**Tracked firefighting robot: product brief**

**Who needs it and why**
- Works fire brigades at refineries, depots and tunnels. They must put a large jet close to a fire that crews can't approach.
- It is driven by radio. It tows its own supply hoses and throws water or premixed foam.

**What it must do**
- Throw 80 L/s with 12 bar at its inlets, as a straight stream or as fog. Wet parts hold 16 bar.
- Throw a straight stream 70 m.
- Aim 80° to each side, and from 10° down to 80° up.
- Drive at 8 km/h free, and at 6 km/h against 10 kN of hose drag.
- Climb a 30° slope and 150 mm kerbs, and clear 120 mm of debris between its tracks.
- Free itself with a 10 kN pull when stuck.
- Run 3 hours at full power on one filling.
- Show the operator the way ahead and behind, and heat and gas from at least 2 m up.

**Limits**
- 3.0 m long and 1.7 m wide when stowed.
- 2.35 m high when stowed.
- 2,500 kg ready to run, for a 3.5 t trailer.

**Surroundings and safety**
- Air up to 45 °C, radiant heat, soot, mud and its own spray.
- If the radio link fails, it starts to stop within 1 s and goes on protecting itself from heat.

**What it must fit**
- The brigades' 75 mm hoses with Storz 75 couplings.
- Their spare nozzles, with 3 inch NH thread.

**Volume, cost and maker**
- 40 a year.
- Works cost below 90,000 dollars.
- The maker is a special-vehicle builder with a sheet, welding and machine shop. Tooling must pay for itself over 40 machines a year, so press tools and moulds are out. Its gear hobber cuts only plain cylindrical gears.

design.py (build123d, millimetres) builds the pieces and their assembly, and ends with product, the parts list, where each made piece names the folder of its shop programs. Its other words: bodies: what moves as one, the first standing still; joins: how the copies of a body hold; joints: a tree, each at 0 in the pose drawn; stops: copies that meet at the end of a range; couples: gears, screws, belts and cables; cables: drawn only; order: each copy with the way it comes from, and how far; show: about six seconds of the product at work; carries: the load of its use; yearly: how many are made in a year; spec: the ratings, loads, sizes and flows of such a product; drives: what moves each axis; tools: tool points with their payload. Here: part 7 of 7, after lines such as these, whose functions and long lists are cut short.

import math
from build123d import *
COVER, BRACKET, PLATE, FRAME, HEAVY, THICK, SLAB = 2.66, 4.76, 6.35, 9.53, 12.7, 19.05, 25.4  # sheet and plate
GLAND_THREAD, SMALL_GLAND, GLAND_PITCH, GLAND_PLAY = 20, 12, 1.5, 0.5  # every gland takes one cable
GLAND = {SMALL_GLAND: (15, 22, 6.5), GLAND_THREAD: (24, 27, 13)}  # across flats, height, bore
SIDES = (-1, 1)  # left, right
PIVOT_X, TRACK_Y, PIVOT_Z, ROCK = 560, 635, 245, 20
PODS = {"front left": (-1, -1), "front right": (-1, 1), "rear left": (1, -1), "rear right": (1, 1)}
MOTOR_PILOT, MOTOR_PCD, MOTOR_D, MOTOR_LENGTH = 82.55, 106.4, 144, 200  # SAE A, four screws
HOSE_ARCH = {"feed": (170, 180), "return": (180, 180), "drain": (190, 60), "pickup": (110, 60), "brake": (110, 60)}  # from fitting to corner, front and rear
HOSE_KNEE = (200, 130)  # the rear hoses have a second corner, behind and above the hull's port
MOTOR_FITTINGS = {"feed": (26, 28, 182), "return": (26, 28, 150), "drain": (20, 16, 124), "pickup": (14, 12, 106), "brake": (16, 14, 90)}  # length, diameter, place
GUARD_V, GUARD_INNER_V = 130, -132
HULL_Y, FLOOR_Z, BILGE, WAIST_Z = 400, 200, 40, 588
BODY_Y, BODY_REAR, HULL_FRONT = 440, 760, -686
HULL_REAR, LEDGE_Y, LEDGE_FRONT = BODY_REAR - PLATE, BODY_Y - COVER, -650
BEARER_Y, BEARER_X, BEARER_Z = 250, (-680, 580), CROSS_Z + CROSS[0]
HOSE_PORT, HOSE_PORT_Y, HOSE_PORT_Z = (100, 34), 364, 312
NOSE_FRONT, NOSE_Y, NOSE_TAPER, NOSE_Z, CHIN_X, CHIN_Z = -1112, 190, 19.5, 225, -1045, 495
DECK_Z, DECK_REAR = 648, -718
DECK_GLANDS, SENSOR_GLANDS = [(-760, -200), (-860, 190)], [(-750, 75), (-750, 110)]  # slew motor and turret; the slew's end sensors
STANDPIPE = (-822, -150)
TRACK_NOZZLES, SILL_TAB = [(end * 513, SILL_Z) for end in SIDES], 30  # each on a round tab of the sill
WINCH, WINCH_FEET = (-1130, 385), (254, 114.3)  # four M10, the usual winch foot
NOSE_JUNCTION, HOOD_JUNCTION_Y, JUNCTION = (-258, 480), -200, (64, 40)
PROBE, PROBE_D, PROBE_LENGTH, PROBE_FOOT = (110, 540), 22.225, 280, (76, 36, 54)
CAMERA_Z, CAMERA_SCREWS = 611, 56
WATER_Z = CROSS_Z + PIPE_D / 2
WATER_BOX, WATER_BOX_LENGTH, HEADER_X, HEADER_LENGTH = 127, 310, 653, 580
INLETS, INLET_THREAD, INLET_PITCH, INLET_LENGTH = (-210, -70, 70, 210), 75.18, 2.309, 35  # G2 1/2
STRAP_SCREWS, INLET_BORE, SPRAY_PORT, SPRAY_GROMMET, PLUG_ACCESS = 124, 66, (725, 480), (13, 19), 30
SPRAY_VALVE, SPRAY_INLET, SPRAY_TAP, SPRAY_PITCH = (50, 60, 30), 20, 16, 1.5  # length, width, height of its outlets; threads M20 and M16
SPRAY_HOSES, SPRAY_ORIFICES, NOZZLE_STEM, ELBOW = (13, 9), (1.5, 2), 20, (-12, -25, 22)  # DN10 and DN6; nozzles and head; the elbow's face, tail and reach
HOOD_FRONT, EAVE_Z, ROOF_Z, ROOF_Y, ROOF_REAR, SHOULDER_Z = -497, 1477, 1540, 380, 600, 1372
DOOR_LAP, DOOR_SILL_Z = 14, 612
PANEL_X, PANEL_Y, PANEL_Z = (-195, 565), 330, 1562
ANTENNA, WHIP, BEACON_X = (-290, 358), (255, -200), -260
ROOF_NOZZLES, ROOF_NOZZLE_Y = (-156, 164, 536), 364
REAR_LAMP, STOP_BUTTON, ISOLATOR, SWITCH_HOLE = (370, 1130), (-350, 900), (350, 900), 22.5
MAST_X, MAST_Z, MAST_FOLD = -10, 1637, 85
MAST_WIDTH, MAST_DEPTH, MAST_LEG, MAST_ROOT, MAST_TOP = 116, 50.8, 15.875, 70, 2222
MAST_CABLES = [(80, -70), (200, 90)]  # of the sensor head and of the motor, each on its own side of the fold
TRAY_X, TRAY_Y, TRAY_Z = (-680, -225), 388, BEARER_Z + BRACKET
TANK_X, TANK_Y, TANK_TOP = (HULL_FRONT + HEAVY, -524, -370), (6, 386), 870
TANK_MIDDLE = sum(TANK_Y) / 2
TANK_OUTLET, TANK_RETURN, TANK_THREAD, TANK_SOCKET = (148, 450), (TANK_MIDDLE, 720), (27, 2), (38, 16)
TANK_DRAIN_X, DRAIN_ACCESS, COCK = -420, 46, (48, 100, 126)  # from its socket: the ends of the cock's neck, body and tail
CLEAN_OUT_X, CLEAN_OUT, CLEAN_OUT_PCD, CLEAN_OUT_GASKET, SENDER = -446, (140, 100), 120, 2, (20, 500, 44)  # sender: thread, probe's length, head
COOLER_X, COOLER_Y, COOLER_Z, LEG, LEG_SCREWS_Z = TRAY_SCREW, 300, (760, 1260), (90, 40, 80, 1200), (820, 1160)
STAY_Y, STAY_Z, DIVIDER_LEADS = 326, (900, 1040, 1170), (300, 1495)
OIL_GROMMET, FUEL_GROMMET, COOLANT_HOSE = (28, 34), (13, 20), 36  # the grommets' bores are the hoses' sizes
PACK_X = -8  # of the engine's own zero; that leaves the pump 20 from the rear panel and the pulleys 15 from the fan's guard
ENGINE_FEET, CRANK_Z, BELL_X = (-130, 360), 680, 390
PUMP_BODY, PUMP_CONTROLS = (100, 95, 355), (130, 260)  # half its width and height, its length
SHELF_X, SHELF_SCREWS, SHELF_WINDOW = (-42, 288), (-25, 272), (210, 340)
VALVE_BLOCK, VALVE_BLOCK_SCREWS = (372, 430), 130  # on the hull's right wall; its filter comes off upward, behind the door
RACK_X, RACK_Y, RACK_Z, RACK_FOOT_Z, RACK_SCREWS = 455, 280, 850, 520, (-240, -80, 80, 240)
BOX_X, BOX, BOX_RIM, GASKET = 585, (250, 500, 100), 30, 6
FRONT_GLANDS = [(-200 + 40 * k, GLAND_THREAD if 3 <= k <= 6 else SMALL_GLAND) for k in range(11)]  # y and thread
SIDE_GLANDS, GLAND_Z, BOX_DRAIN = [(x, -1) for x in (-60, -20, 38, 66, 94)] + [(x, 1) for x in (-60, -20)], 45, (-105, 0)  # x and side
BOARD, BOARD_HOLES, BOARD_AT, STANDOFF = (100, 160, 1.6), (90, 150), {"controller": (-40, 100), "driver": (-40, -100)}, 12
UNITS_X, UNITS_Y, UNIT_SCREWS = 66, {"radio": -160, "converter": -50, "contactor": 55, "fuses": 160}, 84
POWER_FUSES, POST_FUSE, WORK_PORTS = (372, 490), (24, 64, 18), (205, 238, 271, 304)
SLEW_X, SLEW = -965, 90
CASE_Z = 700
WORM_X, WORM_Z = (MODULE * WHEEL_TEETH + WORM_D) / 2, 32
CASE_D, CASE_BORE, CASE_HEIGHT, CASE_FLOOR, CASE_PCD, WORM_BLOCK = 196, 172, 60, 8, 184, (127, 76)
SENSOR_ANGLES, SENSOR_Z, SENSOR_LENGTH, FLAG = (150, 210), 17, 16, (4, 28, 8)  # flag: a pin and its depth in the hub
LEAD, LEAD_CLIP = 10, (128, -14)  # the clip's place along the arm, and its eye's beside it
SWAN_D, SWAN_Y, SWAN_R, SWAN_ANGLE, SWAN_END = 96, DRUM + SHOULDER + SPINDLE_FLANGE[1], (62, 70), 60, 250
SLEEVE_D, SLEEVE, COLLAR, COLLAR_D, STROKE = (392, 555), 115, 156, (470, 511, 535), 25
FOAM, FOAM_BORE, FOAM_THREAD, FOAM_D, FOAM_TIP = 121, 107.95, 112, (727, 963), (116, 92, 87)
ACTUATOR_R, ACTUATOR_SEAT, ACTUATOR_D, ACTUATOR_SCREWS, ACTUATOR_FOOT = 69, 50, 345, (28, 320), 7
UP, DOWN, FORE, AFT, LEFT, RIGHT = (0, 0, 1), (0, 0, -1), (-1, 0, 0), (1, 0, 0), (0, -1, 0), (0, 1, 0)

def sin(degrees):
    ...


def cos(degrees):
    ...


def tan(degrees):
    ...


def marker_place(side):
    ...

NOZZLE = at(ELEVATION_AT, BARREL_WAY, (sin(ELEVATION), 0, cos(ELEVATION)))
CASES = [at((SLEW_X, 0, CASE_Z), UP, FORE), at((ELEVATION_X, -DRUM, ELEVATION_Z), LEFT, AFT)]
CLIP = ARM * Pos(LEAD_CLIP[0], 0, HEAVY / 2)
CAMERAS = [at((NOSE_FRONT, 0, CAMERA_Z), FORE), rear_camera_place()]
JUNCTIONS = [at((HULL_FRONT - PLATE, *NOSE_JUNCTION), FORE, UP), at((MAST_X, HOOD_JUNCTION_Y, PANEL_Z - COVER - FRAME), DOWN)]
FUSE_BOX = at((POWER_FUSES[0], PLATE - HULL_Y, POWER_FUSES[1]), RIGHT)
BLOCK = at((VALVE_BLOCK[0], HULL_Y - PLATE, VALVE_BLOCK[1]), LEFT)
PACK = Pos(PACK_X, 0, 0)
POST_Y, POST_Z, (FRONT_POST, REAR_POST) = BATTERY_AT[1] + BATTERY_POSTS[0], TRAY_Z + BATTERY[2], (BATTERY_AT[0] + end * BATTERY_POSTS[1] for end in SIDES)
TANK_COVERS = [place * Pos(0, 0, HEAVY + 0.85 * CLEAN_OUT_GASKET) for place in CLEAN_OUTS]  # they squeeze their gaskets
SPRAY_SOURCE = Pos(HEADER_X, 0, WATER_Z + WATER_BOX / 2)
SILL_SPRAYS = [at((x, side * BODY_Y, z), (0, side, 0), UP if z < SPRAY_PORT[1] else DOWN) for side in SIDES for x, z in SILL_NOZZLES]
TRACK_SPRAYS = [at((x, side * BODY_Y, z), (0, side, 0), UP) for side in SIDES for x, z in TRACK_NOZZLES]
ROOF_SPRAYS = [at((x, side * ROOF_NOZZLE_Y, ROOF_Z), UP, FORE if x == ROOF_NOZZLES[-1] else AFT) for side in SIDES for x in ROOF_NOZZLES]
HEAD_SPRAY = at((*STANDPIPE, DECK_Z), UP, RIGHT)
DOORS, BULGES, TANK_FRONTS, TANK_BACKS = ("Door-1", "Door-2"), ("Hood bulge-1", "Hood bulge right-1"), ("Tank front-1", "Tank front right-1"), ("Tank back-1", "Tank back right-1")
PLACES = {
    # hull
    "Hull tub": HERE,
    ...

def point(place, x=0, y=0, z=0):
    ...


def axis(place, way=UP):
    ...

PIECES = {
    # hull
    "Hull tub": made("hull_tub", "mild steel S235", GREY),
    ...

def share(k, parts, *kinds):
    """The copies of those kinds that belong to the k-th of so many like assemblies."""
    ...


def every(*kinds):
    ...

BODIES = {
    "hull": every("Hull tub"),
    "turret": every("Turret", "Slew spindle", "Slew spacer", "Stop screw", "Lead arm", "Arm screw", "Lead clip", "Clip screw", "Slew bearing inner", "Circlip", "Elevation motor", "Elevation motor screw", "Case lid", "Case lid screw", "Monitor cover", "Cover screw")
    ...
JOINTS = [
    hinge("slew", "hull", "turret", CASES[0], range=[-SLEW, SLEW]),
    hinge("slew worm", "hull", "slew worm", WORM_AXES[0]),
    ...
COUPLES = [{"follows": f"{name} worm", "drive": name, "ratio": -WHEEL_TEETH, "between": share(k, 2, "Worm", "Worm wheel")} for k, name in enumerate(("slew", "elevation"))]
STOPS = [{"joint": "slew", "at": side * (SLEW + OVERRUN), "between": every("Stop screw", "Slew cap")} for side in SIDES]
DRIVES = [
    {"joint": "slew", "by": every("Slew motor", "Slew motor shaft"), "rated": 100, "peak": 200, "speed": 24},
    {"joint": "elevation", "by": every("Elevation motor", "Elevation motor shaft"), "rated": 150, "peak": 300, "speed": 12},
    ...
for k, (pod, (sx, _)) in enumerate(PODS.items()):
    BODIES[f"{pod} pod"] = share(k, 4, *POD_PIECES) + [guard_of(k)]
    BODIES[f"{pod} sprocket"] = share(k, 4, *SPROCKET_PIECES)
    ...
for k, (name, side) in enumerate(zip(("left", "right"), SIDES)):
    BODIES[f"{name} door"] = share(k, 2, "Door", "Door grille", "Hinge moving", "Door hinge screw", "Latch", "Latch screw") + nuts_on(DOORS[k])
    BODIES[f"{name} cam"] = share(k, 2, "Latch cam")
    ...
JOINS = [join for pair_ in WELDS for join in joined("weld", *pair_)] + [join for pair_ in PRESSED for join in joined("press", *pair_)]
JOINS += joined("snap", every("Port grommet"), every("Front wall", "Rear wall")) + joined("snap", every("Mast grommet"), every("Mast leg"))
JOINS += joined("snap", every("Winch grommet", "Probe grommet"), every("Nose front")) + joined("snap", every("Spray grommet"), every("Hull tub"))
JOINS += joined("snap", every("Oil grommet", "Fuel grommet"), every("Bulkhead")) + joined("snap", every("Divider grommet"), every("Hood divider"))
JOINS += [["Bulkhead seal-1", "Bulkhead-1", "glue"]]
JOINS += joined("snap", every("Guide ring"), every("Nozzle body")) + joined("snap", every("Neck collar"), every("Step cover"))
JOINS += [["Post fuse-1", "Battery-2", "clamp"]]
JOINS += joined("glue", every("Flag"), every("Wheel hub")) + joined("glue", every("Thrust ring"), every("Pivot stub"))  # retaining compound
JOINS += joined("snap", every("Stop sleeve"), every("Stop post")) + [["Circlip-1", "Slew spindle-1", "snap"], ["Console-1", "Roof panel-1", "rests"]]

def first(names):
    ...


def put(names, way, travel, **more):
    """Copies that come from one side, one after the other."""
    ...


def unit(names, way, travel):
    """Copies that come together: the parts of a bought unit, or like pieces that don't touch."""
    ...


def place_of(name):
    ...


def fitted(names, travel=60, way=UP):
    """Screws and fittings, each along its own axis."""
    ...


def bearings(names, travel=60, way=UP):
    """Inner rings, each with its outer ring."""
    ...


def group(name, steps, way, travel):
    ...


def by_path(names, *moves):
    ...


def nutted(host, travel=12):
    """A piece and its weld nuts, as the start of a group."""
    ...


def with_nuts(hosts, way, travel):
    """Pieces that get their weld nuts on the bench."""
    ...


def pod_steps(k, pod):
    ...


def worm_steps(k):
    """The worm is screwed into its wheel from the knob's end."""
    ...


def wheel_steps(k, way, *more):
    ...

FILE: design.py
def tank_steps(k):
    own = lambda *kinds: share(k, 2, *kinds)
    steps = nutted(TANK_FRONTS[k]) + put([TANK_BACKS[k], *own("Tank foot")], AFT, 200) + fitted(own("Filler neck", "Tank socket", "Tank pad", "Tank ring"))
    steps += fitted(every(("Oil nipple", "Fuel nipple")[k]) + own("Tank plug", "Level gauge", "Gauge screw", "Tank gasket", "Tank cover", "Tank cover screw")) + fitted(own("Level sender"), 540)
    return group(f"tank {k + 1}", steps, UP, 600) + fitted(own("Pad screw"), 30)


def battery_steps(k, side):
    """Through the doorway, before the door is hung, as when it is changed."""
    own, lift, out = lambda *kinds: share(k, 2, *kinds), DOOR_SILL_Z - TRAY_Z + 10, (0, 320 * side, 0)
    steps = by_path(own("Battery"), (0, 0, lift), out) + by_path(own("Battery strap"), (0, 0, 70), (0, 15 * side, 0), (0, 0, lift - 70), out)
    return steps + by_path(own("Battery screw"), (0, 0, lift + 30), out)


def door_steps(k, side):
    own, out = lambda *kinds: share(k, 2, *kinds), (0, side, 0)
    steps = nutted(DOORS[k]) + fitted(own("Door grille"))
    for n in range(2):
        steps += unit(share(2 * k + n, 4, "Hinge fixed", "Hinge moving"), out, 40)
    steps = group(f"door {k + 1}", steps + fitted(own("Door hinge screw")), out, 100) + fitted(own("Frame hinge screw"))
    return steps + by_path(own("Latch", "Latch cam"), (-23, 0, 0), (0, 60 * side, 0)) + fitted(own("Latch screw"))


SILL_ELBOWS, ROOF_ELBOWS, HEAD_ELBOW = (every("Nozzle elbow")[part] for part in (slice(10), slice(10, -1), slice(-1, None)))
HULL_STEPS = (
    first(every("Hull tub")) + unit(every("Cross member"), UP, 500) + unit(every("Pivot knee"), UP, 400) + unit(every("Pivot doubler"), UP, 400) + unit(every("Bearer"), UP, 400) + put(every("Rear wall", "Tow eye"), AFT, 100)
    + put(every("Front wall"), FORE, 100) + put(every("Nose front"), FORE, 100) + put(["Nose side-1"], LEFT, 100) + put(["Nose side-2"], RIGHT, 100)
    + with_nuts(every("Sill"), LEFT, 120) + put(every("Sill bulge"), LEFT, 120) + with_nuts(every("Sill right"), RIGHT, 120) + put(every("Sill bulge right"), RIGHT, 120)
    + with_nuts(every("Deck bracket"), UP, 150)
    # The hull is powder coated here; what follows goes in afterwards.
    + unit(every("Sill spacer"), DOWN, 60) + fitted(every("Sill screw")) + fitted(every("Spray grommet"), 30, DOWN)
    + by_path(["Junction box-1"], (0, 60, 0), (-20, 0, 0), (0, 0, 300)) + by_path(share(0, 3, "Junction screw"), (-14, 0, 0), (-40, 80, 0), (0, 0, 300)) + fitted(every("Power fuses") + share(2, 3, "Junction screw"))
    + fitted(every("Winch grommet", "Probe grommet"), 30)
    + put(share(0, 2, "Port grommet"), FORE, 30) + put(share(1, 2, "Port grommet"), AFT, 30) + fitted(every("Sill nozzle", "Track nozzle"))
    + [step for name, (x, y, _) in zip(SILL_ELBOWS, map(point, SILL_SPRAYS + TRACK_SPRAYS)) for step in by_path([name], (0, math.copysign(8.5, -y), 0), (math.copysign(60, -x), 0, 0), (0, 0, -350))]
    + unit(every("Winch", "Winch drum", "Hook"), FORE, 150) + fitted(every("Winch screw"))
    + group("probe", first(every("Probe foot")) + fitted(every("Probe rod", "Probe tip")), FORE, 60) + fitted(every("Probe screw"))
)

WATERWAY_STEPS = (
    group("waterway", first(every("Header")) + put(every("Water pipe", "Water box"), FORE, 100) + fitted(every("Box end", "Riser", "Riser flange", "Inlet socket", "Spray valve", "Spray tap", "Drain plug")), UP, 500)
    + fitted(every("Pipe strap", "Strap screw"), 400) + fitted(every("Coupling"))
)
DECK_STEPS = (
    unit(every("Main valve", "Valve disc"), UP, 150) + put(every("Valve spool"), UP, 150)
    + group("deck", first(every("Deck")) + fitted(every("Spray head")) + fitted(HEAD_ELBOW, 20, DOWN), UP, 150)
    + fitted(every("Deck screw", "Deck gland", "Sensor gland", "Spool seal"))
)
CONTROL_STEPS = (
    nutted("Control box-1") + fitted(every("Standoff"), 20, DOWN) + fitted(every("Box drain", "Drain nut"), 20) + fitted(every("Controller board", "Driver board", "Board screw", "Radio", "Converter", "Contactor", "Fuse block", "Unit screw"), 120)
    + fitted(every("Box gland", "Small gland", "Small gland nut") + every("Gland nut")[:-len(MAST_CABLES)], 20)
)
POWER_STEPS = (
    with_nuts(every("Tank tray", "Battery shelf"), UP, 300) + fitted(every("Sunk screw", "Shelf screw"), 300) + tank_steps(0) + tank_steps(1) + fitted(every("Tank screw", "Cooler leg", "Leg screw"), 560)
    + put(every("Cooler"), UP, 500) + fitted(every("Cooler screw"))
    + put(every("Bulkhead"), UP, 1000) + fitted(every("Bulkhead screw", "Stay screw", "Oil grommet", "Fuel grommet"), 20) + put(every("Bulkhead seal"), UP, 850)
    + [step for name in every("Oil cock", "Fuel cock") for step in by_path([name], (220, 0, 0), (0, 0, 1100))]
    + fitted(every("Valve block", "Block screw", "Engine mount", "Mount screw"), 300)
    + group("power pack", first(every("Engine")) + put(every("Pump"), AFT, 80) + fitted(every("Pump screw"), 40) + put(every("Silencer bracket"), AFT, 30) + fitted(every("Bracket screw"), 30), UP, 900)
    + fitted(every("Engine screw"), 900)
    + group("rack", nutted("Control rack-1") + unit(every("Rack leg"), DOWN, 60), UP, 700) + fitted(every("Rack screw")) + fitted(every("Rack foot screw"), 520) + group("control box", CONTROL_STEPS, UP, 200)
    + fitted(every("Box screw", "Lid gasket", "Control lid", "Lid screw"), 120) + fitted(every("Silencer", "Air filter"), 200) + fitted(every("Silencer screw"), 30)
    + [step for k, side in enumerate((1, -1)) for step in by_path(share(k, 2, "Duct screw"), (0, 0, 25), (0, 300 * side, 0))]
)
TURRET_STEPS = (
    first(every("Slew spindle")) + put(["Spigot seal-1", "Turret-1"], UP, 60) + fitted(share(0, 2, "Spindle screw"), 180) + put(["Dirt seal-1", "Slew cap-1"], DOWN, 160)
    + bearings(every("Slew bearing inner"), 130, DOWN) + put(every("Slew spacer"), DOWN, 110) + fitted(["Key-1"]) + wheel_steps(0, DOWN, "Stop screw") + bearings(["Swivel bearing inner-1"], 60, DOWN)
    + put(["Circlip-1", "Swivel seal-1"], DOWN, 40)
)
BARREL_STEPS = (
    first(every("Swan neck")) + fitted(every("Outlet ring"))
    + group("spindle", first(every("Elevation spindle")) + put(["Spigot seal-2"], RIGHT, 20), LEFT, 30)
    + fitted(share(1, 2, "Spindle screw"), 240) + put(["Dirt seal-2"], LEFT, 220) + bearings(["Swivel bearing inner-2"], 220, DOWN) + put(["Swivel seal-3", "Swivel seal-2"], LEFT, 200)
)
ORIFICE_STEPS = first(every("Orifice")) + group("baffle", first(every("Spider")) + fitted(every("Baffle", "Baffle screw")), axis(NOZZLE, DOWN), 300)
NOZZLE_STEPS = (
    first(every("Nozzle body")) + fitted(every("Nozzle gasket"), 60, DOWN) + fitted(every("Guide ring", "Sleeve seal", "Sleeve"), 320) + fitted(every("Guide screw"), 20)
    + fitted(every("Orifice seal"), 20) + group("orifice", ORIFICE_STEPS, axis(NOZZLE), 60)
    + unit(every("Actuator", "Actuator rod"), axis(NOZZLE, AFT), 60) + fitted(every("Actuator screw", "Rod screw"), 100) + fitted(every("Foam tube", "Foam tip"), 430)
)
MONITOR_STEPS = (
    first(every("Monitor base")) + fitted(share(0, 2, "Gear case", "Case screw"), 80) + group("turret", TURRET_STEPS, UP, 120) + fitted(every("Slew cap screw"), 300)
    + fitted(every("Lead arm"), 40, AFT) + fitted(every("Arm screw", "Lead clip", "Clip screw"), 80)
    + group("barrel", BARREL_STEPS, RIGHT, 260) + bearings(["Swivel bearing inner-3"], 100, DOWN) + fitted(share(1, 2, "Gear case", "Case screw"), 80)
    + by_path(["Key-2"], [10 * v for v in axis(place_of("Key-2"))], (0, -80, 0)) + wheel_steps(1, LEFT)
    + group("plug", first(every("Spindle plug")) + put(every("Plug seal"), RIGHT, 30), LEFT, 60) + worm_steps(1)
    + by_path(every("Elevation motor", "Elevation motor shaft"), (0, 0, -17.5), (90, 0, 0), (0, 0, 400)) + by_path(every("Elevation motor screw"), (0, 0, -41), (0, -150, 0))
    + fitted(every("Case lid", "Case lid screw") + ["Knob-2"]) + put(every("Monitor cover"), LEFT, 160) + fitted(every("Cover screw"))
    + worm_steps(0) + unit(every("Slew motor", "Slew motor shaft"), LEFT, 200) + fitted(every("Head cover", "Slew motor screw") + ["Knob-1"], 100)
    + group("nozzle", NOZZLE_STEPS, axis(NOZZLE), 80) + fitted(every("Nozzle lock"), 30)
)
# The monitor is built and tested on the bench, and goes over the studs as a whole; the nuts slide in under its case.
MOUNT_STEPS = fitted(every("Flange screw"), 120) + group("monitor", MONITOR_STEPS, UP, 60) + [
    step for name in every("Flange nut") for step in by_path([name], (0, 0, 19), *([(110, 0, 0), (0, 0, 600)] if place_of(name).position.X > SLEW_X else [(-400, 0, 0)]))]
STEP_STEPS = (
    first(every("Step cover")) + with_nuts(every("Step end"), LEFT, 80) + with_nuts(every("Step end right"), RIGHT, 80) + unit(every("Step rail"), DOWN, 40)
    + fitted(share(0, 2, "Lamp", "Lamp screw"))
)
HOOD_STEPS = (
    nutted("Roof-1") + with_nuts(["Hood side-1", BULGES[0]], LEFT, 80) + with_nuts(["Hood side-2", BULGES[1]], RIGHT, 80) + unit(every("Bulge gusset"), FORE, 120)
    + with_nuts(every("Rear panel"), AFT, 100) + with_nuts(every("Roof panel"), UP, 60) + put(every("Mast pad"), DOWN, 1000) + unit(every("Hood beam"), DOWN, 950)
    + unit(every("Hood post"), DOWN, 950) + put(every("Hood divider"), DOWN, 950) + unit(every("Hood rail"), DOWN, 40) + fitted(every("Hatch strip", "Divider grommet"), 30)
    + fitted(share(1, 2, "Lamp", "Lamp screw") + every("Stop button", "Isolator", "Panel nut", "Roof nozzle", "Roof gland", "Beacon", "Whip", "Antenna"))
    + fitted(ROOF_ELBOWS, 20, DOWN) + fitted(every("Gland nut")[-len(MAST_CABLES):] + ["Junction box-2", *share(1, 3, "Junction screw")], 1000)
)
MAST_STEPS = (
    first(every("Mast root")) + unit(every("Mast leg"), UP, 60) + put(every("Mast top", "Sensor head"), UP, 60) + fitted(every("Head screw", "Mast grommet"), 40)
)
COVER_STEPS = (
    group("step", STEP_STEPS, UP, 400) + fitted(every("Neck collar", "Filler cap"))
    + [step for k, side in enumerate(SIDES) for step in by_path(share(k, 2, "Step screw"), (0, 0, 30), (0, 80 * side, 0))]
    + group("hood", HOOD_STEPS, UP, 900) + fitted(every("Hood screw"), 400) + put(every("Cowl"), UP, 700) + fitted(every("Cowl screw", "Camera", "Camera screw"))
    + battery_steps(0, -1) + battery_steps(1, 1) + by_path(every("Post fuse"), (0, 0, 80), (0, 200, 0)) + door_steps(0, -1) + door_steps(1, 1) + put(every("Rear hatch"), AFT, 60) + fitted(every("Hatch screw"))
    + group("tailpipe", first(every("Tailpipe")) + put(every("Tailpipe flange"), DOWN, 260), UP, 260) + fitted(every("Tailpipe screw"))
    + [step for k in range(2) for step in group(f"cheek {k + 1}", first(share(k, 2, "Mast cheek")) + fitted(share(k, 2, "Mast bush")), UP, 60)]
    + fitted(every("Mast foot screw"), 120) + group("mast", MAST_STEPS, UP, 100) + unit(every("Mast motor", "Mast motor shaft"), RIGHT, 120)
    + fitted(every("Mast motor screw", "Mast pin")) + put(every("Console"), UP, 60)
)
ORDER = HULL_STEPS + WATERWAY_STEPS + POWER_STEPS + DECK_STEPS + COVER_STEPS + MOUNT_STEPS + [step for k, pod in enumerate(PODS) for step in pod_steps(k, pod)]


# ---------------------------------------------------------------- cables and hoses
def cable(d, *way, finish="black rubber"):
    """Straight runs between corners, bent at four diameters; a name among them is the body that carries those that follow."""
    body, spots = "hull", []
    for item in way:
        body = item if isinstance(item, str) else body
        if not isinstance(item, str) and not (spots and (Vector(item) - spots[-1][1]).length < 1):
            spots.append((body, Vector(item)))
    runs = [b - a for (_, a), (_, b) in zip(spots, spots[1:])]
    wanted = [0, *[max(4 * d * tan(a.get_angle(b) / 2), d) for a, b in zip(runs, runs[1:])], 0]
    room = [min(1, 0.94 * run.length / max(a + b, d)) for run, a, b in zip(runs, wanted, wanted[1:])]
    through = [(*spots[0], runs[0])]
    for k, (body, spot) in enumerate(spots[1:-1]):
        before, after = runs[k].normalized(), runs[k + 1].normalized()
        back = wanted[k + 1] * min(room[k], room[k + 1])
        through += [(body, spot - before * back, before), (body, spot + after * back, after)]
    through += [(*spots[-1], runs[-1])]
    return {"d": d, "finish": finish, "through": [[body, [round(v, 1) for v in spot], [round(v, 4) for v in run.normalized()]] for body, spot, run in through]}


def from_box(gland, reach=45, board="controller", rise=0):
    """From one of the boards through one of the glands in the control box's front; it rises over those that it crosses."""
    y, z = FRONT_GLANDS[gland][0], RACK_Z + GLAND_Z
    board_y = min(max(y, BOARD_AT[board][1] - 70), BOARD_AT[board][1] + 70)
    over = [(545, board_y, z + rise), (545, y, z + rise)] if rise else [(545, board_y, z)]
    return (575, board_y, BOARD_TOP), *over, (500, y, z), (BOX_X - BOX[0] / 2 - GLAND[GLAND_THREAD][1] - reach, y, z)


def from_side(gland, reach=30):
    """Through one of the glands in the control box's sides."""
    x, side = SIDE_GLANDS[gland]
    return [(BOX_X + x, side * (BOX[1] / 2 + out), RACK_Z + GLAND_Z) for out in (-45, GLAND[SMALL_GLAND][1] + reach)]


def in_box(start, end, level, **more):
    """A lead in the control box, between two terminals that look up."""
    return cable(5, start, (*start[:2], level), (*end[:2], level), end, **more)


def to_motor(pod, fitting, inside_y, z):
    """From the hull's side channel through a hose port to a fitting of the pod's motor, in an arch that lets the pod rock."""
    (sx, sy), (length, _, place) = PODS[pod], MOTOR_FITTINGS[fitting]
    top, end = (point(PLACES["Track motor"][list(PODS).index(pod)], -MOTOR_D / 2 - length - rise, 0, place) for rise in (HOSE_ARCH[fitting][sx > 0], 0))
    wall, slant = (HULL_FRONT - PLATE / 2, HOSE_PORT_Y - inside_y) if sx < 0 else (HULL_REAR + PLATE / 2, 0)
    knee = [(wall + HOSE_KNEE[0], top[1], z + HOSE_KNEE[1])] if sx > 0 else []
    return (wall - sx * (110 if slant else 45), sy * (HOSE_PORT_Y - slant), z), (wall + sx * 33, sy * (HOSE_PORT_Y + 0.3 * slant), z), f"{pod} pod", *knee, top, end


def to_elbow(d, nozzle, *way):
    """A spray hose that ends on the elbow of that nozzle."""
    _, tail, reach = ELBOW
    return cable(d, *way, point(nozzle, reach + 25, 0, tail), point(nozzle, reach, 0, tail), finish=WATER)


def nose_box(dy, top=True):
    y, z = NOSE_JUNCTION
    return (HULL_FRONT - 28, y + dy, z + (36 if top else -36))


def hood_box(dx, dy):
    x, y, z = point(JUNCTIONS[1], z=JUNCTION[1])
    return (x + dx, y + dy, z), (x + dx, y + dy, z - 25)


def up_to_deck(gland, level, run):
    """From the nose's junction box across, under the main valve's actuator, and up through a gland in the deck."""
    (x, y), side = gland, NOSE_JUNCTION[0] + JUNCTION[0] / 2
    return (nose_box(0)[0], side, level), (nose_box(0)[0], side + 60, level), (run, side + 130, level), (run, y, level), (x, y, level + 70), (x, y, DECK_Z + 70)


def on_pack(*spots):
    return [point(PACK, *spot) for spot in spots]


def on_case(k, angle, radius, z=SENSOR_Z):
    return point(CASES[k], radius * cos(angle), radius * sin(angle), z)


LIVE, WATER = "red rubber", "blue rubber"
ISOLATOR_BACK, FUSES_Y, BRAKE_LINE = (BODY_REAR - 40, *ISOLATOR), point(FUSE_BOX, z=18)[1], (449, 420)
BOARD_TOP, STUB_X, SUMP_DRAIN = RACK_Z + STANDOFF + BOARD[2], COOLER_X + 76, (-80, -300, 400)
OIL, FUEL, (TRUNK, BRANCH), TRUNK_Y, TAP_Z = OIL_GROMMET[0], FUEL_GROMMET[0], SPRAY_HOSES, HULL_Y + 9, point(SPRAY_SOURCE, z=SPRAY_VALVE[2])[2]
HEAD_LEAD, MOTOR_LEAD = MAST_CABLES
PUMP_X, CLAMP_Z, TAIL_X, NIPPLE_X = PACK_X + BELL_X, POST_Z + 10, TANK_X[2] + TANK_SOCKET[1] + COCK[2] - 20, -328
CLIP_EYE = CLIP * Pos(0, LEAD_CLIP[1], LEAD / 2 + 2)
CABLES = [
    # supply; only the batteries' own leads lie in their way out
    cable(12, (FRONT_POST - 9, -POST_Y, CLAMP_Z), *[(-55, side * POST_Y, z) for side, z in ((-1, CLAMP_Z), (-1, 385), (1, 385), (1, CLAMP_Z))], (FRONT_POST - 9, POST_Y, CLAMP_Z), finish=LIVE),
    cable(12, (REAR_POST + 40, POST_Y, POST_Z + 36), (REAR_POST + 40, POST_Y, 670), (440, 345, 800), (660, 356, 888), (ISOLATOR_BACK[0], 356, 893), finish=LIVE),
    cable(12, (ISOLATOR_BACK[0], 344, 906), (415, 344, 906), (415, 320, 1040), (415, -320, 1040), *on_pack((304, -320, 1000), (304, -320, 660), (304, -205, 660)), finish=LIVE),
    cable(12, *on_pack((320, -205, 660), (320, -250, 660)), (POWER_FUSES[0], FUSES_Y, 640), (POWER_FUSES[0], FUSES_Y, 535), finish=LIVE),
    cable(8, (336, FUSES_Y, 510), (300, FUSES_Y, 510), (300, -155, 510), (-195, -155, 510), (-195, 174, 510), *on_pack((-187, 174, 830), (-150, 174, 830)), finish=LIVE),
    cable(6, (397, FUSES_Y, 535), (397, FUSES_Y, 780), (375, -220, 860), *from_box(1, 45)[:1:-1], (535, -150, 935), (595, 175, 935), (625, 175, 893), finish=LIVE),
    cable(12, (397, FUSES_Y, 445), (397, FUSES_Y, 395), (422, -310, 395), (422, -34, 395), (350, -34, 325), (-800, -34, 325), (-860, -88, 455), (-992, -80, 455), (-1030, -42.5, 455), (-1068, -42.5, 455), finish=LIVE),
    # returns to the flywheel housing: battery, hull, control box, winch
    cable(12, (REAR_POST + 9, -POST_Y, CLAMP_Z), *on_pack((ENGINE_FEET[1], -POST_Y, CLAMP_Z), (ENGINE_FEET[1], -196, CLAMP_Z))),
    cable(10, *on_pack((ENGINE_FEET[1], 196, 560), (ENGINE_FEET[1], 245, 560)), (SHELF_SCREWS[1], BEARER_Y - 16, 470), (SHELF_SCREWS[1], BEARER_Y - 16, TRAY_Z)),
    cable(6, *on_pack((380, -120, 827)), *from_box(2, 61)[:1:-1], (560, -110, 912), (590, 150, 912), (625, 150, 893)),
    cable(12, *on_pack((350, -20, 491), (350, -20, 400)), (280, -20, 325), (-800, -20, 325), (-860, -70, 455), (-985, -66, 455), (-1026, -29.5, 455), (-1068, -29.5, 455)),
    # in the control box
    *[cable(5, (x, UNITS_Y[a], z0), (x, UNITS_Y[a], 942), (x, UNITS_Y[b] + 14, 942), (x, UNITS_Y[b] + 14, z1), finish=LIVE)
      for x, a, z0, b, z1 in ((651, "fuses", 893, "contactor", 925), (670, "fuses", 893, "converter", 887), (645, "converter", 887, "radio", 909), (682, "fuses", 893, "radio", 909))],  # the last feeds the stop relays
    *[in_box((625, 130 + 10 * k, 893), (580, y, BOARD_TOP), 912 + 32 * k, finish=LIVE) for k, y in enumerate((130, -60))],  # steady 24 V to both boards; relay coils
    *[in_box((636, 55 + 12 * side, 915), (560, 45 * side, BOARD_TOP), 933, finish=LIVE) for side in SIDES],  # switched 24 V to both boards; stop signal
    in_box((620, -160, 909), (575, -130, BOARD_TOP), 925),  # CAN: radio, driver board, controller board
    in_box((530, -25, BOARD_TOP), (530, 25, BOARD_TOP), 882),
    *[in_box((x, y, z), (485, FRONT_GLANDS[gland][0], RACK_Z + GLAND_Z), level)  # branches of the nose's and the hood's loom
      for x, y, z, gland, level in ((505, 60, BOARD_TOP, 4, 915), (622, -135, 909, 4, 942), (520, -60, BOARD_TOP, 5, 922), (622, -145, 909, 5, 934))],
    # stop circuit: from the radio's terminals out to the button and back, through the radio's stop relays, and on to the contactor's coil
    cable(6, (620, -190, 909), (620, -190, 935), (565, -170, 925), *from_side(1, 50), (660, *STOP_BUTTON), (BODY_REAR - 40, *STOP_BUTTON)),
    in_box((658, -125, 909), (663, 45, 915), 935, finish=LIVE),
    # engine, pumps, brakes, spray valve; the fan from its relay
    cable(10, *from_box(3, 85, rise=16), (345, -185, 912), *on_pack((200, -175, 850), (110, -175, 850))),
    *[cable(6, *from_box(gland, 25), (408, y, 793), (PUMP_X + x, y, 793), (PUMP_X + x, 78, 793)) for gland, y, x in zip((7, 8), (120, 140), PUMP_CONTROLS)],
    cable(6, *from_box(9, 30), (403, 215, 760), point(BLOCK, -28, 190, 40), point(BLOCK, -28, 100, 40)),
    cable(5, (565, 170, BOARD_TOP), *from_side(6), (565, 302, 830), (722, 300, 740), (722, 100, 540), (HEADER_X, 0, 530), point(SPRAY_SOURCE, z=SPRAY_VALVE[2] + 80)),
    cable(8, (625, 190, 893), (600, 190, 922), (520, 40, 922), *from_box(6, 55)[2:], (378, 0, 1110), (-143, 0, 1110), (-143, 0, 1010), (COOLER_X + 104, 0, 1010)),
    # nose
    cable(12, *from_box(4, 48, "driver"), (385, -115, 865), (425, -135, 790), (425, -105, 480), (385, 10, 420), (310, 10, 325), (-750, 10, 325), (-750, -100, 390), (-714, -258, 390), nose_box(0, False)),
    cable(6, nose_box(24), (*nose_box(24)[:2], 545), (-760, -110, 545), (-760, -55, 545)),
    cable(5, nose_box(20, False), (-714, -238, 420), (-860, -130, 450), (-985, -100, 472), (-1022, -36, 467), (-1068, -36, 467)),
    cable(5, nose_box(-20, False), (-714, -278, 410), (-980, -150, 490), (-1060, -110, 530), (-1088, -20, 560), (-1088, 0, CAMERA_Z), (NOSE_FRONT, 0, CAMERA_Z)),
    cable(5, nose_box(10, False), (-714, -248, 425), (-780, 120, 440), (-900, 150, 490), (-1040, 140, PROBE[1]), (-1080, *PROBE), (NOSE_FRONT - FRAME - PROBE_LENGTH + 15, *PROBE)),
    *[cable(4, nose_box(-20 + 4 * side), (-714, -278 + 4 * side, 562), (-699, -278 + 4 * side, 582), (-699, -278 + 4 * side, 604), (-699, side * 380, 604), (-675, side * 400, 640),
            point(marker_place(side), z=-12), point(marker_place(side))) for side in SIDES],
    *[cable(4, nose_box(-5 + 3 * side), (-714, -263 + 3 * side, 562), (-699, -263 + 3 * side, 582), (-692, -263 + 3 * side, 625), (-692, side * TANK_MIDDLE, 660), (-692, side * TANK_MIDDLE, 855),
            (-655, side * TANK_MIDDLE, 890), point(cover, -70, 0, 12), point(cover, -SENDER[2] / 2, 0, PLATE + 16)) for side, cover in zip(SIDES, TANK_COVERS)],  # the tanks' senders
    # monitor
    cable(8, nose_box(10), (*nose_box(10)[:2], 560), (*DECK_GLANDS[0], 580), (*DECK_GLANDS[0], DECK_Z + 60), (-775, -115, CASE_Z + WORM_Z), (-850, -115, CASE_Z + WORM_Z)),
    *[cable(4, *up_to_deck(gland, 494 - 4 * side, gland[0]), (-790, side * 62, CASE_Z + SENSOR_Z), on_case(0, a, CASE_D / 2 + 35), on_case(0, a, CASE_D / 2 + 5))
      for side, gland, a in zip(SIDES, SENSOR_GLANDS, SENSOR_ANGLES)],
    # The turret's lead lies in a free loop, low beside the gear case: 590 from gland to clip, where the ends of the slew take up 470.
    cable(LEAD, *up_to_deck(DECK_GLANDS[1], 472, -768), (-945, 280, 735), (-850, 385, 750), (-775, 285, 770),
          "turret", point(CLIP_EYE, 47), point(CLIP_EYE, -42), (-895, 45, 900), (-845, 45, 1045), (-845, -35, 1045), (-845, -35, 965)),
    *[cable(4, "turret", on_case(1, a, CASE_D / 2 + 5), on_case(1, a, 117), on_case(1, a, 117, -25), *[on_case(1, b, 105, -25) for b in range(a - 30, 60, -30)], (-875, -42, 1000), (-875, -42, 965))
      for a in SENSOR_ANGLES],
    cable(6, "turret", (-860, -15, 965), (-872, -5, 1140), (-930, 40, 1160), "barrel", point(NOZZLE, 112, 30, 90), point(NOZZLE, 112, 0, 150), point(NOZZLE, 112, 0, ACTUATOR_D - 130)),
    cable(8, (WINCH[0] - 50, 0, WINCH[1] - 13), (WINCH[0] - 108, 0, WINCH[1] - 13), finish="steel"),  # the winch's rope stays wound in
    # hood and mast
    cable(12, *from_box(5, 80), (353, -60, 1000), (353, -60, 1440), (MAST_X, HOOD_JUNCTION_Y, 1440), hood_box(0, 0)[0]),
    cable(7, *hood_box(24, 20), (*MOTOR_LEAD, 1490), (*MOTOR_LEAD, MAST_Z), (180, 55.7, MAST_Z), (140, 55.7, MAST_Z)),
    cable(5, *hood_box(24, 0), (*HEAD_LEAD, 1480), (*HEAD_LEAD, 1650), "mast", (40, -85, 1737), (40, 0, 1737), (40, 0, MAST_TOP)),
    cable(4, *hood_box(-24, 20), (BEACON_X, 0, 1495), (BEACON_X, 0, ROOF_Z - 12)),
    cable(5, *hood_box(24, -20), (560, -300, 1495), (600, -300, 1490), (650, -290, 1478), point(CAMERAS[1], z=-30), point(CAMERAS[1])),
    *[cable(4, *hood_box(12, 20 * side), (540, side * 330, 1400), (720, side * REAR_LAMP[0], 1300), (720, side * REAR_LAMP[0], REAR_LAMP[1]), (BODY_REAR, side * REAR_LAMP[0], REAR_LAMP[1])) for side in SIDES],
    *[cable(5, *from_side(gland), (*from_side(gland)[1][:2], 1300), (398, y, 1420), *way) for gland, y, way in (
        *[(3 + side, 9 * side - 160, [(-150, side * DIVIDER_LEADS[0], 1420), *[(x, side * DIVIDER_LEADS[0], DIVIDER_LEADS[1]) for x in (-200, -310)],
                                      *[(ANTENNA[0], side * ANTENNA[1], z) for z in (DIVIDER_LEADS[1], ROOF_Z - 12)]]) for side in SIDES],
        (3, -160, [(*WHIP, 1420), (*WHIP, PANEL_Z - 12)]))],
    # coolant, oil and fuel; each hose goes over its spigot and has a clip
    cable(COOLANT_HOSE, (STUB_X, 250, 1235), (-75, 250, 1235), *on_pack((-85, 50, 1215), (-85, 50, 1062))),
    cable(COOLANT_HOSE, (STUB_X, 250, 785), (-130, 262, 778), *on_pack((-24, 255, 700), (-24, 135, 700))),
    cable(OIL, (TAIL_X, -TANK_OUTLET[0], TANK_OUTLET[1]), (480, -TANK_OUTLET[0], TANK_OUTLET[1]), (600, -45, TANK_OUTLET[1]), (600, -45, CRANK_Z - PUMP_BODY[1])),
    cable(OIL, (512, -PUMP_BODY[0], 735), (512, -215, 735), (330, -215, 735), (260, -185, 735), (-60, -185, 735), (-140, -250, 785), (STUB_X, -250, 785)),
    cable(OIL, (STUB_X, -250, 1235), (-105, -250, 1235), (-120, -300, 900), (-120, -290, TANK_RETURN[1]), (-210, -TANK_MIDDLE, TANK_RETURN[1]), (NIPPLE_X, -TANK_MIDDLE, TANK_RETURN[1])),
    cable(10, SUMP_DRAIN, (*SUMP_DRAIN[:2], 800), (-120, SUMP_DRAIN[1], 830)),  # the track motors' case drains join the return to the tank
    *[cable(10, point(BLOCK, x, 25, 72), point(BLOCK, x, 25, 120), (VALVE_BLOCK[0] + x + 15, 170, 460), (port, 40, 460), (port, 40, CRANK_Z - PUMP_BODY[1])) for x, port in ((23, 485), (43, 525))],  # charge pump and filter
    cable(8, (VALVE_BLOCK[0] + 52, 360, BRAKE_LINE[1]), *[(BRAKE_LINE[0], y, BRAKE_LINE[1]) for y in (360, -305)]),  # across to the four brakes' tees
    cable(FUEL, (TAIL_X, *TANK_OUTLET), *on_pack((60, *TANK_OUTLET), (60, 168, 560), (60, 168, 620))),
    cable(FUEL, (NIPPLE_X, *TANK_RETURN), (-220, *TANK_RETURN), *on_pack((-200, 110, TANK_RETURN[1]), (-130, 110, TANK_RETURN[1]))),
    to_elbow(BRANCH, HEAD_SPRAY, (HEADER_X, 80, TAP_Z), (585, 60, TAP_Z), (345, 60, TAP_Z), (300, 30, 325), (-775, 30, 325), (-775, 30, 420), (STANDPIPE[0], -80, 490), (STANDPIPE[0], -80, 610)),
]
for k, (side, name, front_gland, rear_gland) in enumerate(((-1, "left", 0, 0), (1, "right", 10, 5))):
    front, rear, y, ports = f"front {name}", f"rear {name}", lambda value: side * value, [PUMP_X + x for x in WORK_PORTS]
    # Each motor has five lines, in fire sleeve outside the hull; feed and return are compact hose that bends to 70. Their y in the channel and height in the port:
    lines = {"feed": (326, 312), "return": (326, 334), "drain": (340, 351), "pickup": (305, 295), "brake": (292, 283)}
    ahead, behind = ({line: to_motor(pod, line, *spot) for line, spot in lines.items()} for pod in (front, rear))
    sills, tracks, roofs = SILL_SPRAYS[3 * k:3 * k + 3], TRACK_SPRAYS[2 * k:2 * k + 2], ROOF_SPRAYS[3 * k:3 * k + 3]
    (tee_x, tee_z), (port_x, port_z) = BRAKE_LINE, SPRAY_PORT
    CABLES += [
        *[cable(19, (x, y(PUMP_BODY[0] + 16), 635), (x, way[0][1], 635), (x, *way[0][1:]), *way) for x, way in zip(ports, (behind["feed"][1:], behind["return"][1:], ahead["return"], ahead["feed"]))],
        cable(10, (SUMP_DRAIN[0], *ahead["drain"][0][1:]), *ahead["drain"]),
        cable(10, SUMP_DRAIN, (SUMP_DRAIN[0], y(300), SUMP_DRAIN[2]), *[(x, *ahead["drain"][0][1:]) for x in (SUMP_DRAIN[0], 620)], *behind["drain"]),
        cable(8, (tee_x, y(292), tee_z), (tee_x, *ahead["brake"][0][1:]), *ahead["brake"]),
        cable(8, (tee_x, y(305), tee_z), (603, y(305), tee_z), (603, y(305), 283), *behind["brake"]),
        cable(5, *from_box(front_gland, 30, rise=30 * (side < 0)), (322, y(305), 780), (322, *ahead["pickup"][0][1:]), *ahead["pickup"]),
        cable(5, (525, 100 + y(70), BOARD_TOP), *[(525, y(y_in), 916) for y_in in (-30, 170) if side < 0], *from_side(rear_gland), (525, y(302), 800), (637, y(305), 750), (637, y(305), 295), *behind["pickup"]),
        # Cooling spray: 3.6 L/min from each nozzle, 29 a side, at 6 m/s in the trunk; the hoses meet in tees.
        cable(TRUNK, (HEADER_X, y(SPRAY_VALVE[1] / 2 + 26), TAP_Z), (HEADER_X, y(150), TAP_Z), (port_x, y(280), port_z), (port_x, y(TRUNK_Y), port_z), finish=WATER),
        cable(TRUNK, (TRACK_NOZZLES[0][0], y(TRUNK_Y), port_z), (port_x, y(TRUNK_Y), port_z), finish=WATER),
        *[cable(BRANCH, (point(nozzle)[0], y(TRUNK_Y), port_z), point(nozzle, ELBOW[2], 0, ELBOW[1]), finish=WATER) for nozzle in sills + tracks],
        to_elbow(BRANCH, roofs[0], (port_x, y(375), port_z), (port_x, y(375), 620), (575, y(390), 780), (575, y(400), 1420), (500, y(ROOF_NOZZLE_Y), 1490), (-60, y(ROOF_NOZZLE_Y), 1490)),
        *[to_elbow(BRANCH, nozzle, (x, y(ROOF_NOZZLE_Y), 1490)) for nozzle, x in zip(roofs[1:], (260, 440))],
    ]

TRAVEL = {f"{pod} drive": 360 for pod in PODS}
product = {
    "name": "Tracked firefighting robot",
    "yearly": 40,
    "pieces": PIECES,
    "bodies": BODIES,
    "joins": JOINS,

    "joints": JOINTS,
    "stops": STOPS,
    "couples": COUPLES,
    "drives": DRIVES,
    "tools": [{"on": "Foam tip-1", "at": point(NOZZLE, z=FOAM_D[1]), "payload_kg": 4}],  # the water that stands in the barrel
    # Rails. 24 V from two batteries of 75 Ah, through the fuse of 300 A on the plus post and the isolator: starter 250 A. From there through the power fuses:
    #   winch 120 A (fuse 150), alternator 60 A (80), control box 58 A (70). Each has its own return to the flywheel housing, as have battery and hull.
    #   24 V fused: controller board, driver board, fan 25 A, lamps 2 A.  12 V 10 A from the converter: radio, cameras, sensor head.
    #   24 V through the stop contactor, to both boards: pump, brake, fuel and spray solenoids and the driver board's bridges.
    # Stop circuit: fuse block, the radio's two stop relays, the stop button and the contactor's coil lie in series; neither board is in it. The relays open on the
    #   console's stop button or 0.5 s after the link is lost. A second contact of the button tells the controller board. When the contactor drops, the pumps centre,
    #   the brakes set, the engine stops, the main valve shuts itself and the cooling spray runs.
    # Track motors: each half of the pump gives 120 L/min to one side, and its flow dividers share this between front and rear; the charge pump frees the brakes.
    #   Pump solenoids 4 x 1 A, brake solenoid 1 A and spray valve 0.4 A: the controller board's switches; four speed pickups: its inputs.
    #   Fan, starter, winch and lamps: their relays on its switches. One CAN bus joins radio, driver board, controller board, engine and the tanks' senders (nose loom).
    # Slew 4.5 A and elevation 3.5 A (nose loom): the driver board's two 10 A bridges; their encoders and end sensors: its inputs. Pattern 0.6 A, main valve 1.5 A (nose loom)
    #   and mast 1.3 A (hood loom): its three 3.6 A bridges; their potentiometers: its analogue inputs. Cameras and sensor head: the radio. Probe: the controller board.
    "cables": CABLES,  # the thinner ones and the looms have two cores or more; plugs, tees, clips and ties are left off
    "carries": [{"on": every("Tow eye"), "newtons": 12000, "way": AFT}],
    "spec": {
        "grams": 2000000,
        "size": [None, 2 * (TRACK_Y + GUARD_V), None],
        "volts": 24,
        "flows": [{"of": "water", "bar": 12, "in": [HEADER_X + WATER_BOX / 2 + INLET_LENGTH + 80, INLETS[1], WATER_Z], "out": point(NOZZLE, z=FOAM_D[1] - 10),
                   "open": {"main valve": 0}, "shut": {"main valve": 90}}],
        "loads": [{"on": "Baffle-1", "newtons": 3850, "way": axis(NOZZLE)},  # the blow of the first water on its head
                  {"on": "Swan neck-1", "newtons": 3600, "way": axis(NOZZLE, DOWN), "at": point(NOZZLE, z=SWAN_END)},  # the jet's recoil at 80 L/s
                  {"on": "Pivot stub-1", "newtons": 15000, "way": UP},  # three times a pod's share of the weight
                  {"on": "Sprocket-1", "newtons": 9400, "way": AFT},  # peak pull and the tension of both runs
                  {"in": "Header-1", "bar": 16}],
    },
    "order": ORDER,
    "show": [
        {"move": TRAVEL, "seconds": 1.5, "steady": True},
        {"move": {"elevation": -35, "slew": 50}, "seconds": 1.2},
        {"move": {"slew": -50, "pattern": -STROKE}, "seconds": 1.5},
        {"move": {"slew": 0, "pattern": 0, "main valve": 90, "mast fold": MAST_FOLD}, "seconds": 1.2},
        {"move": {"elevation": 0, "main valve": 0, "mast fold": 0}, "seconds": 1.2},
    ],
}
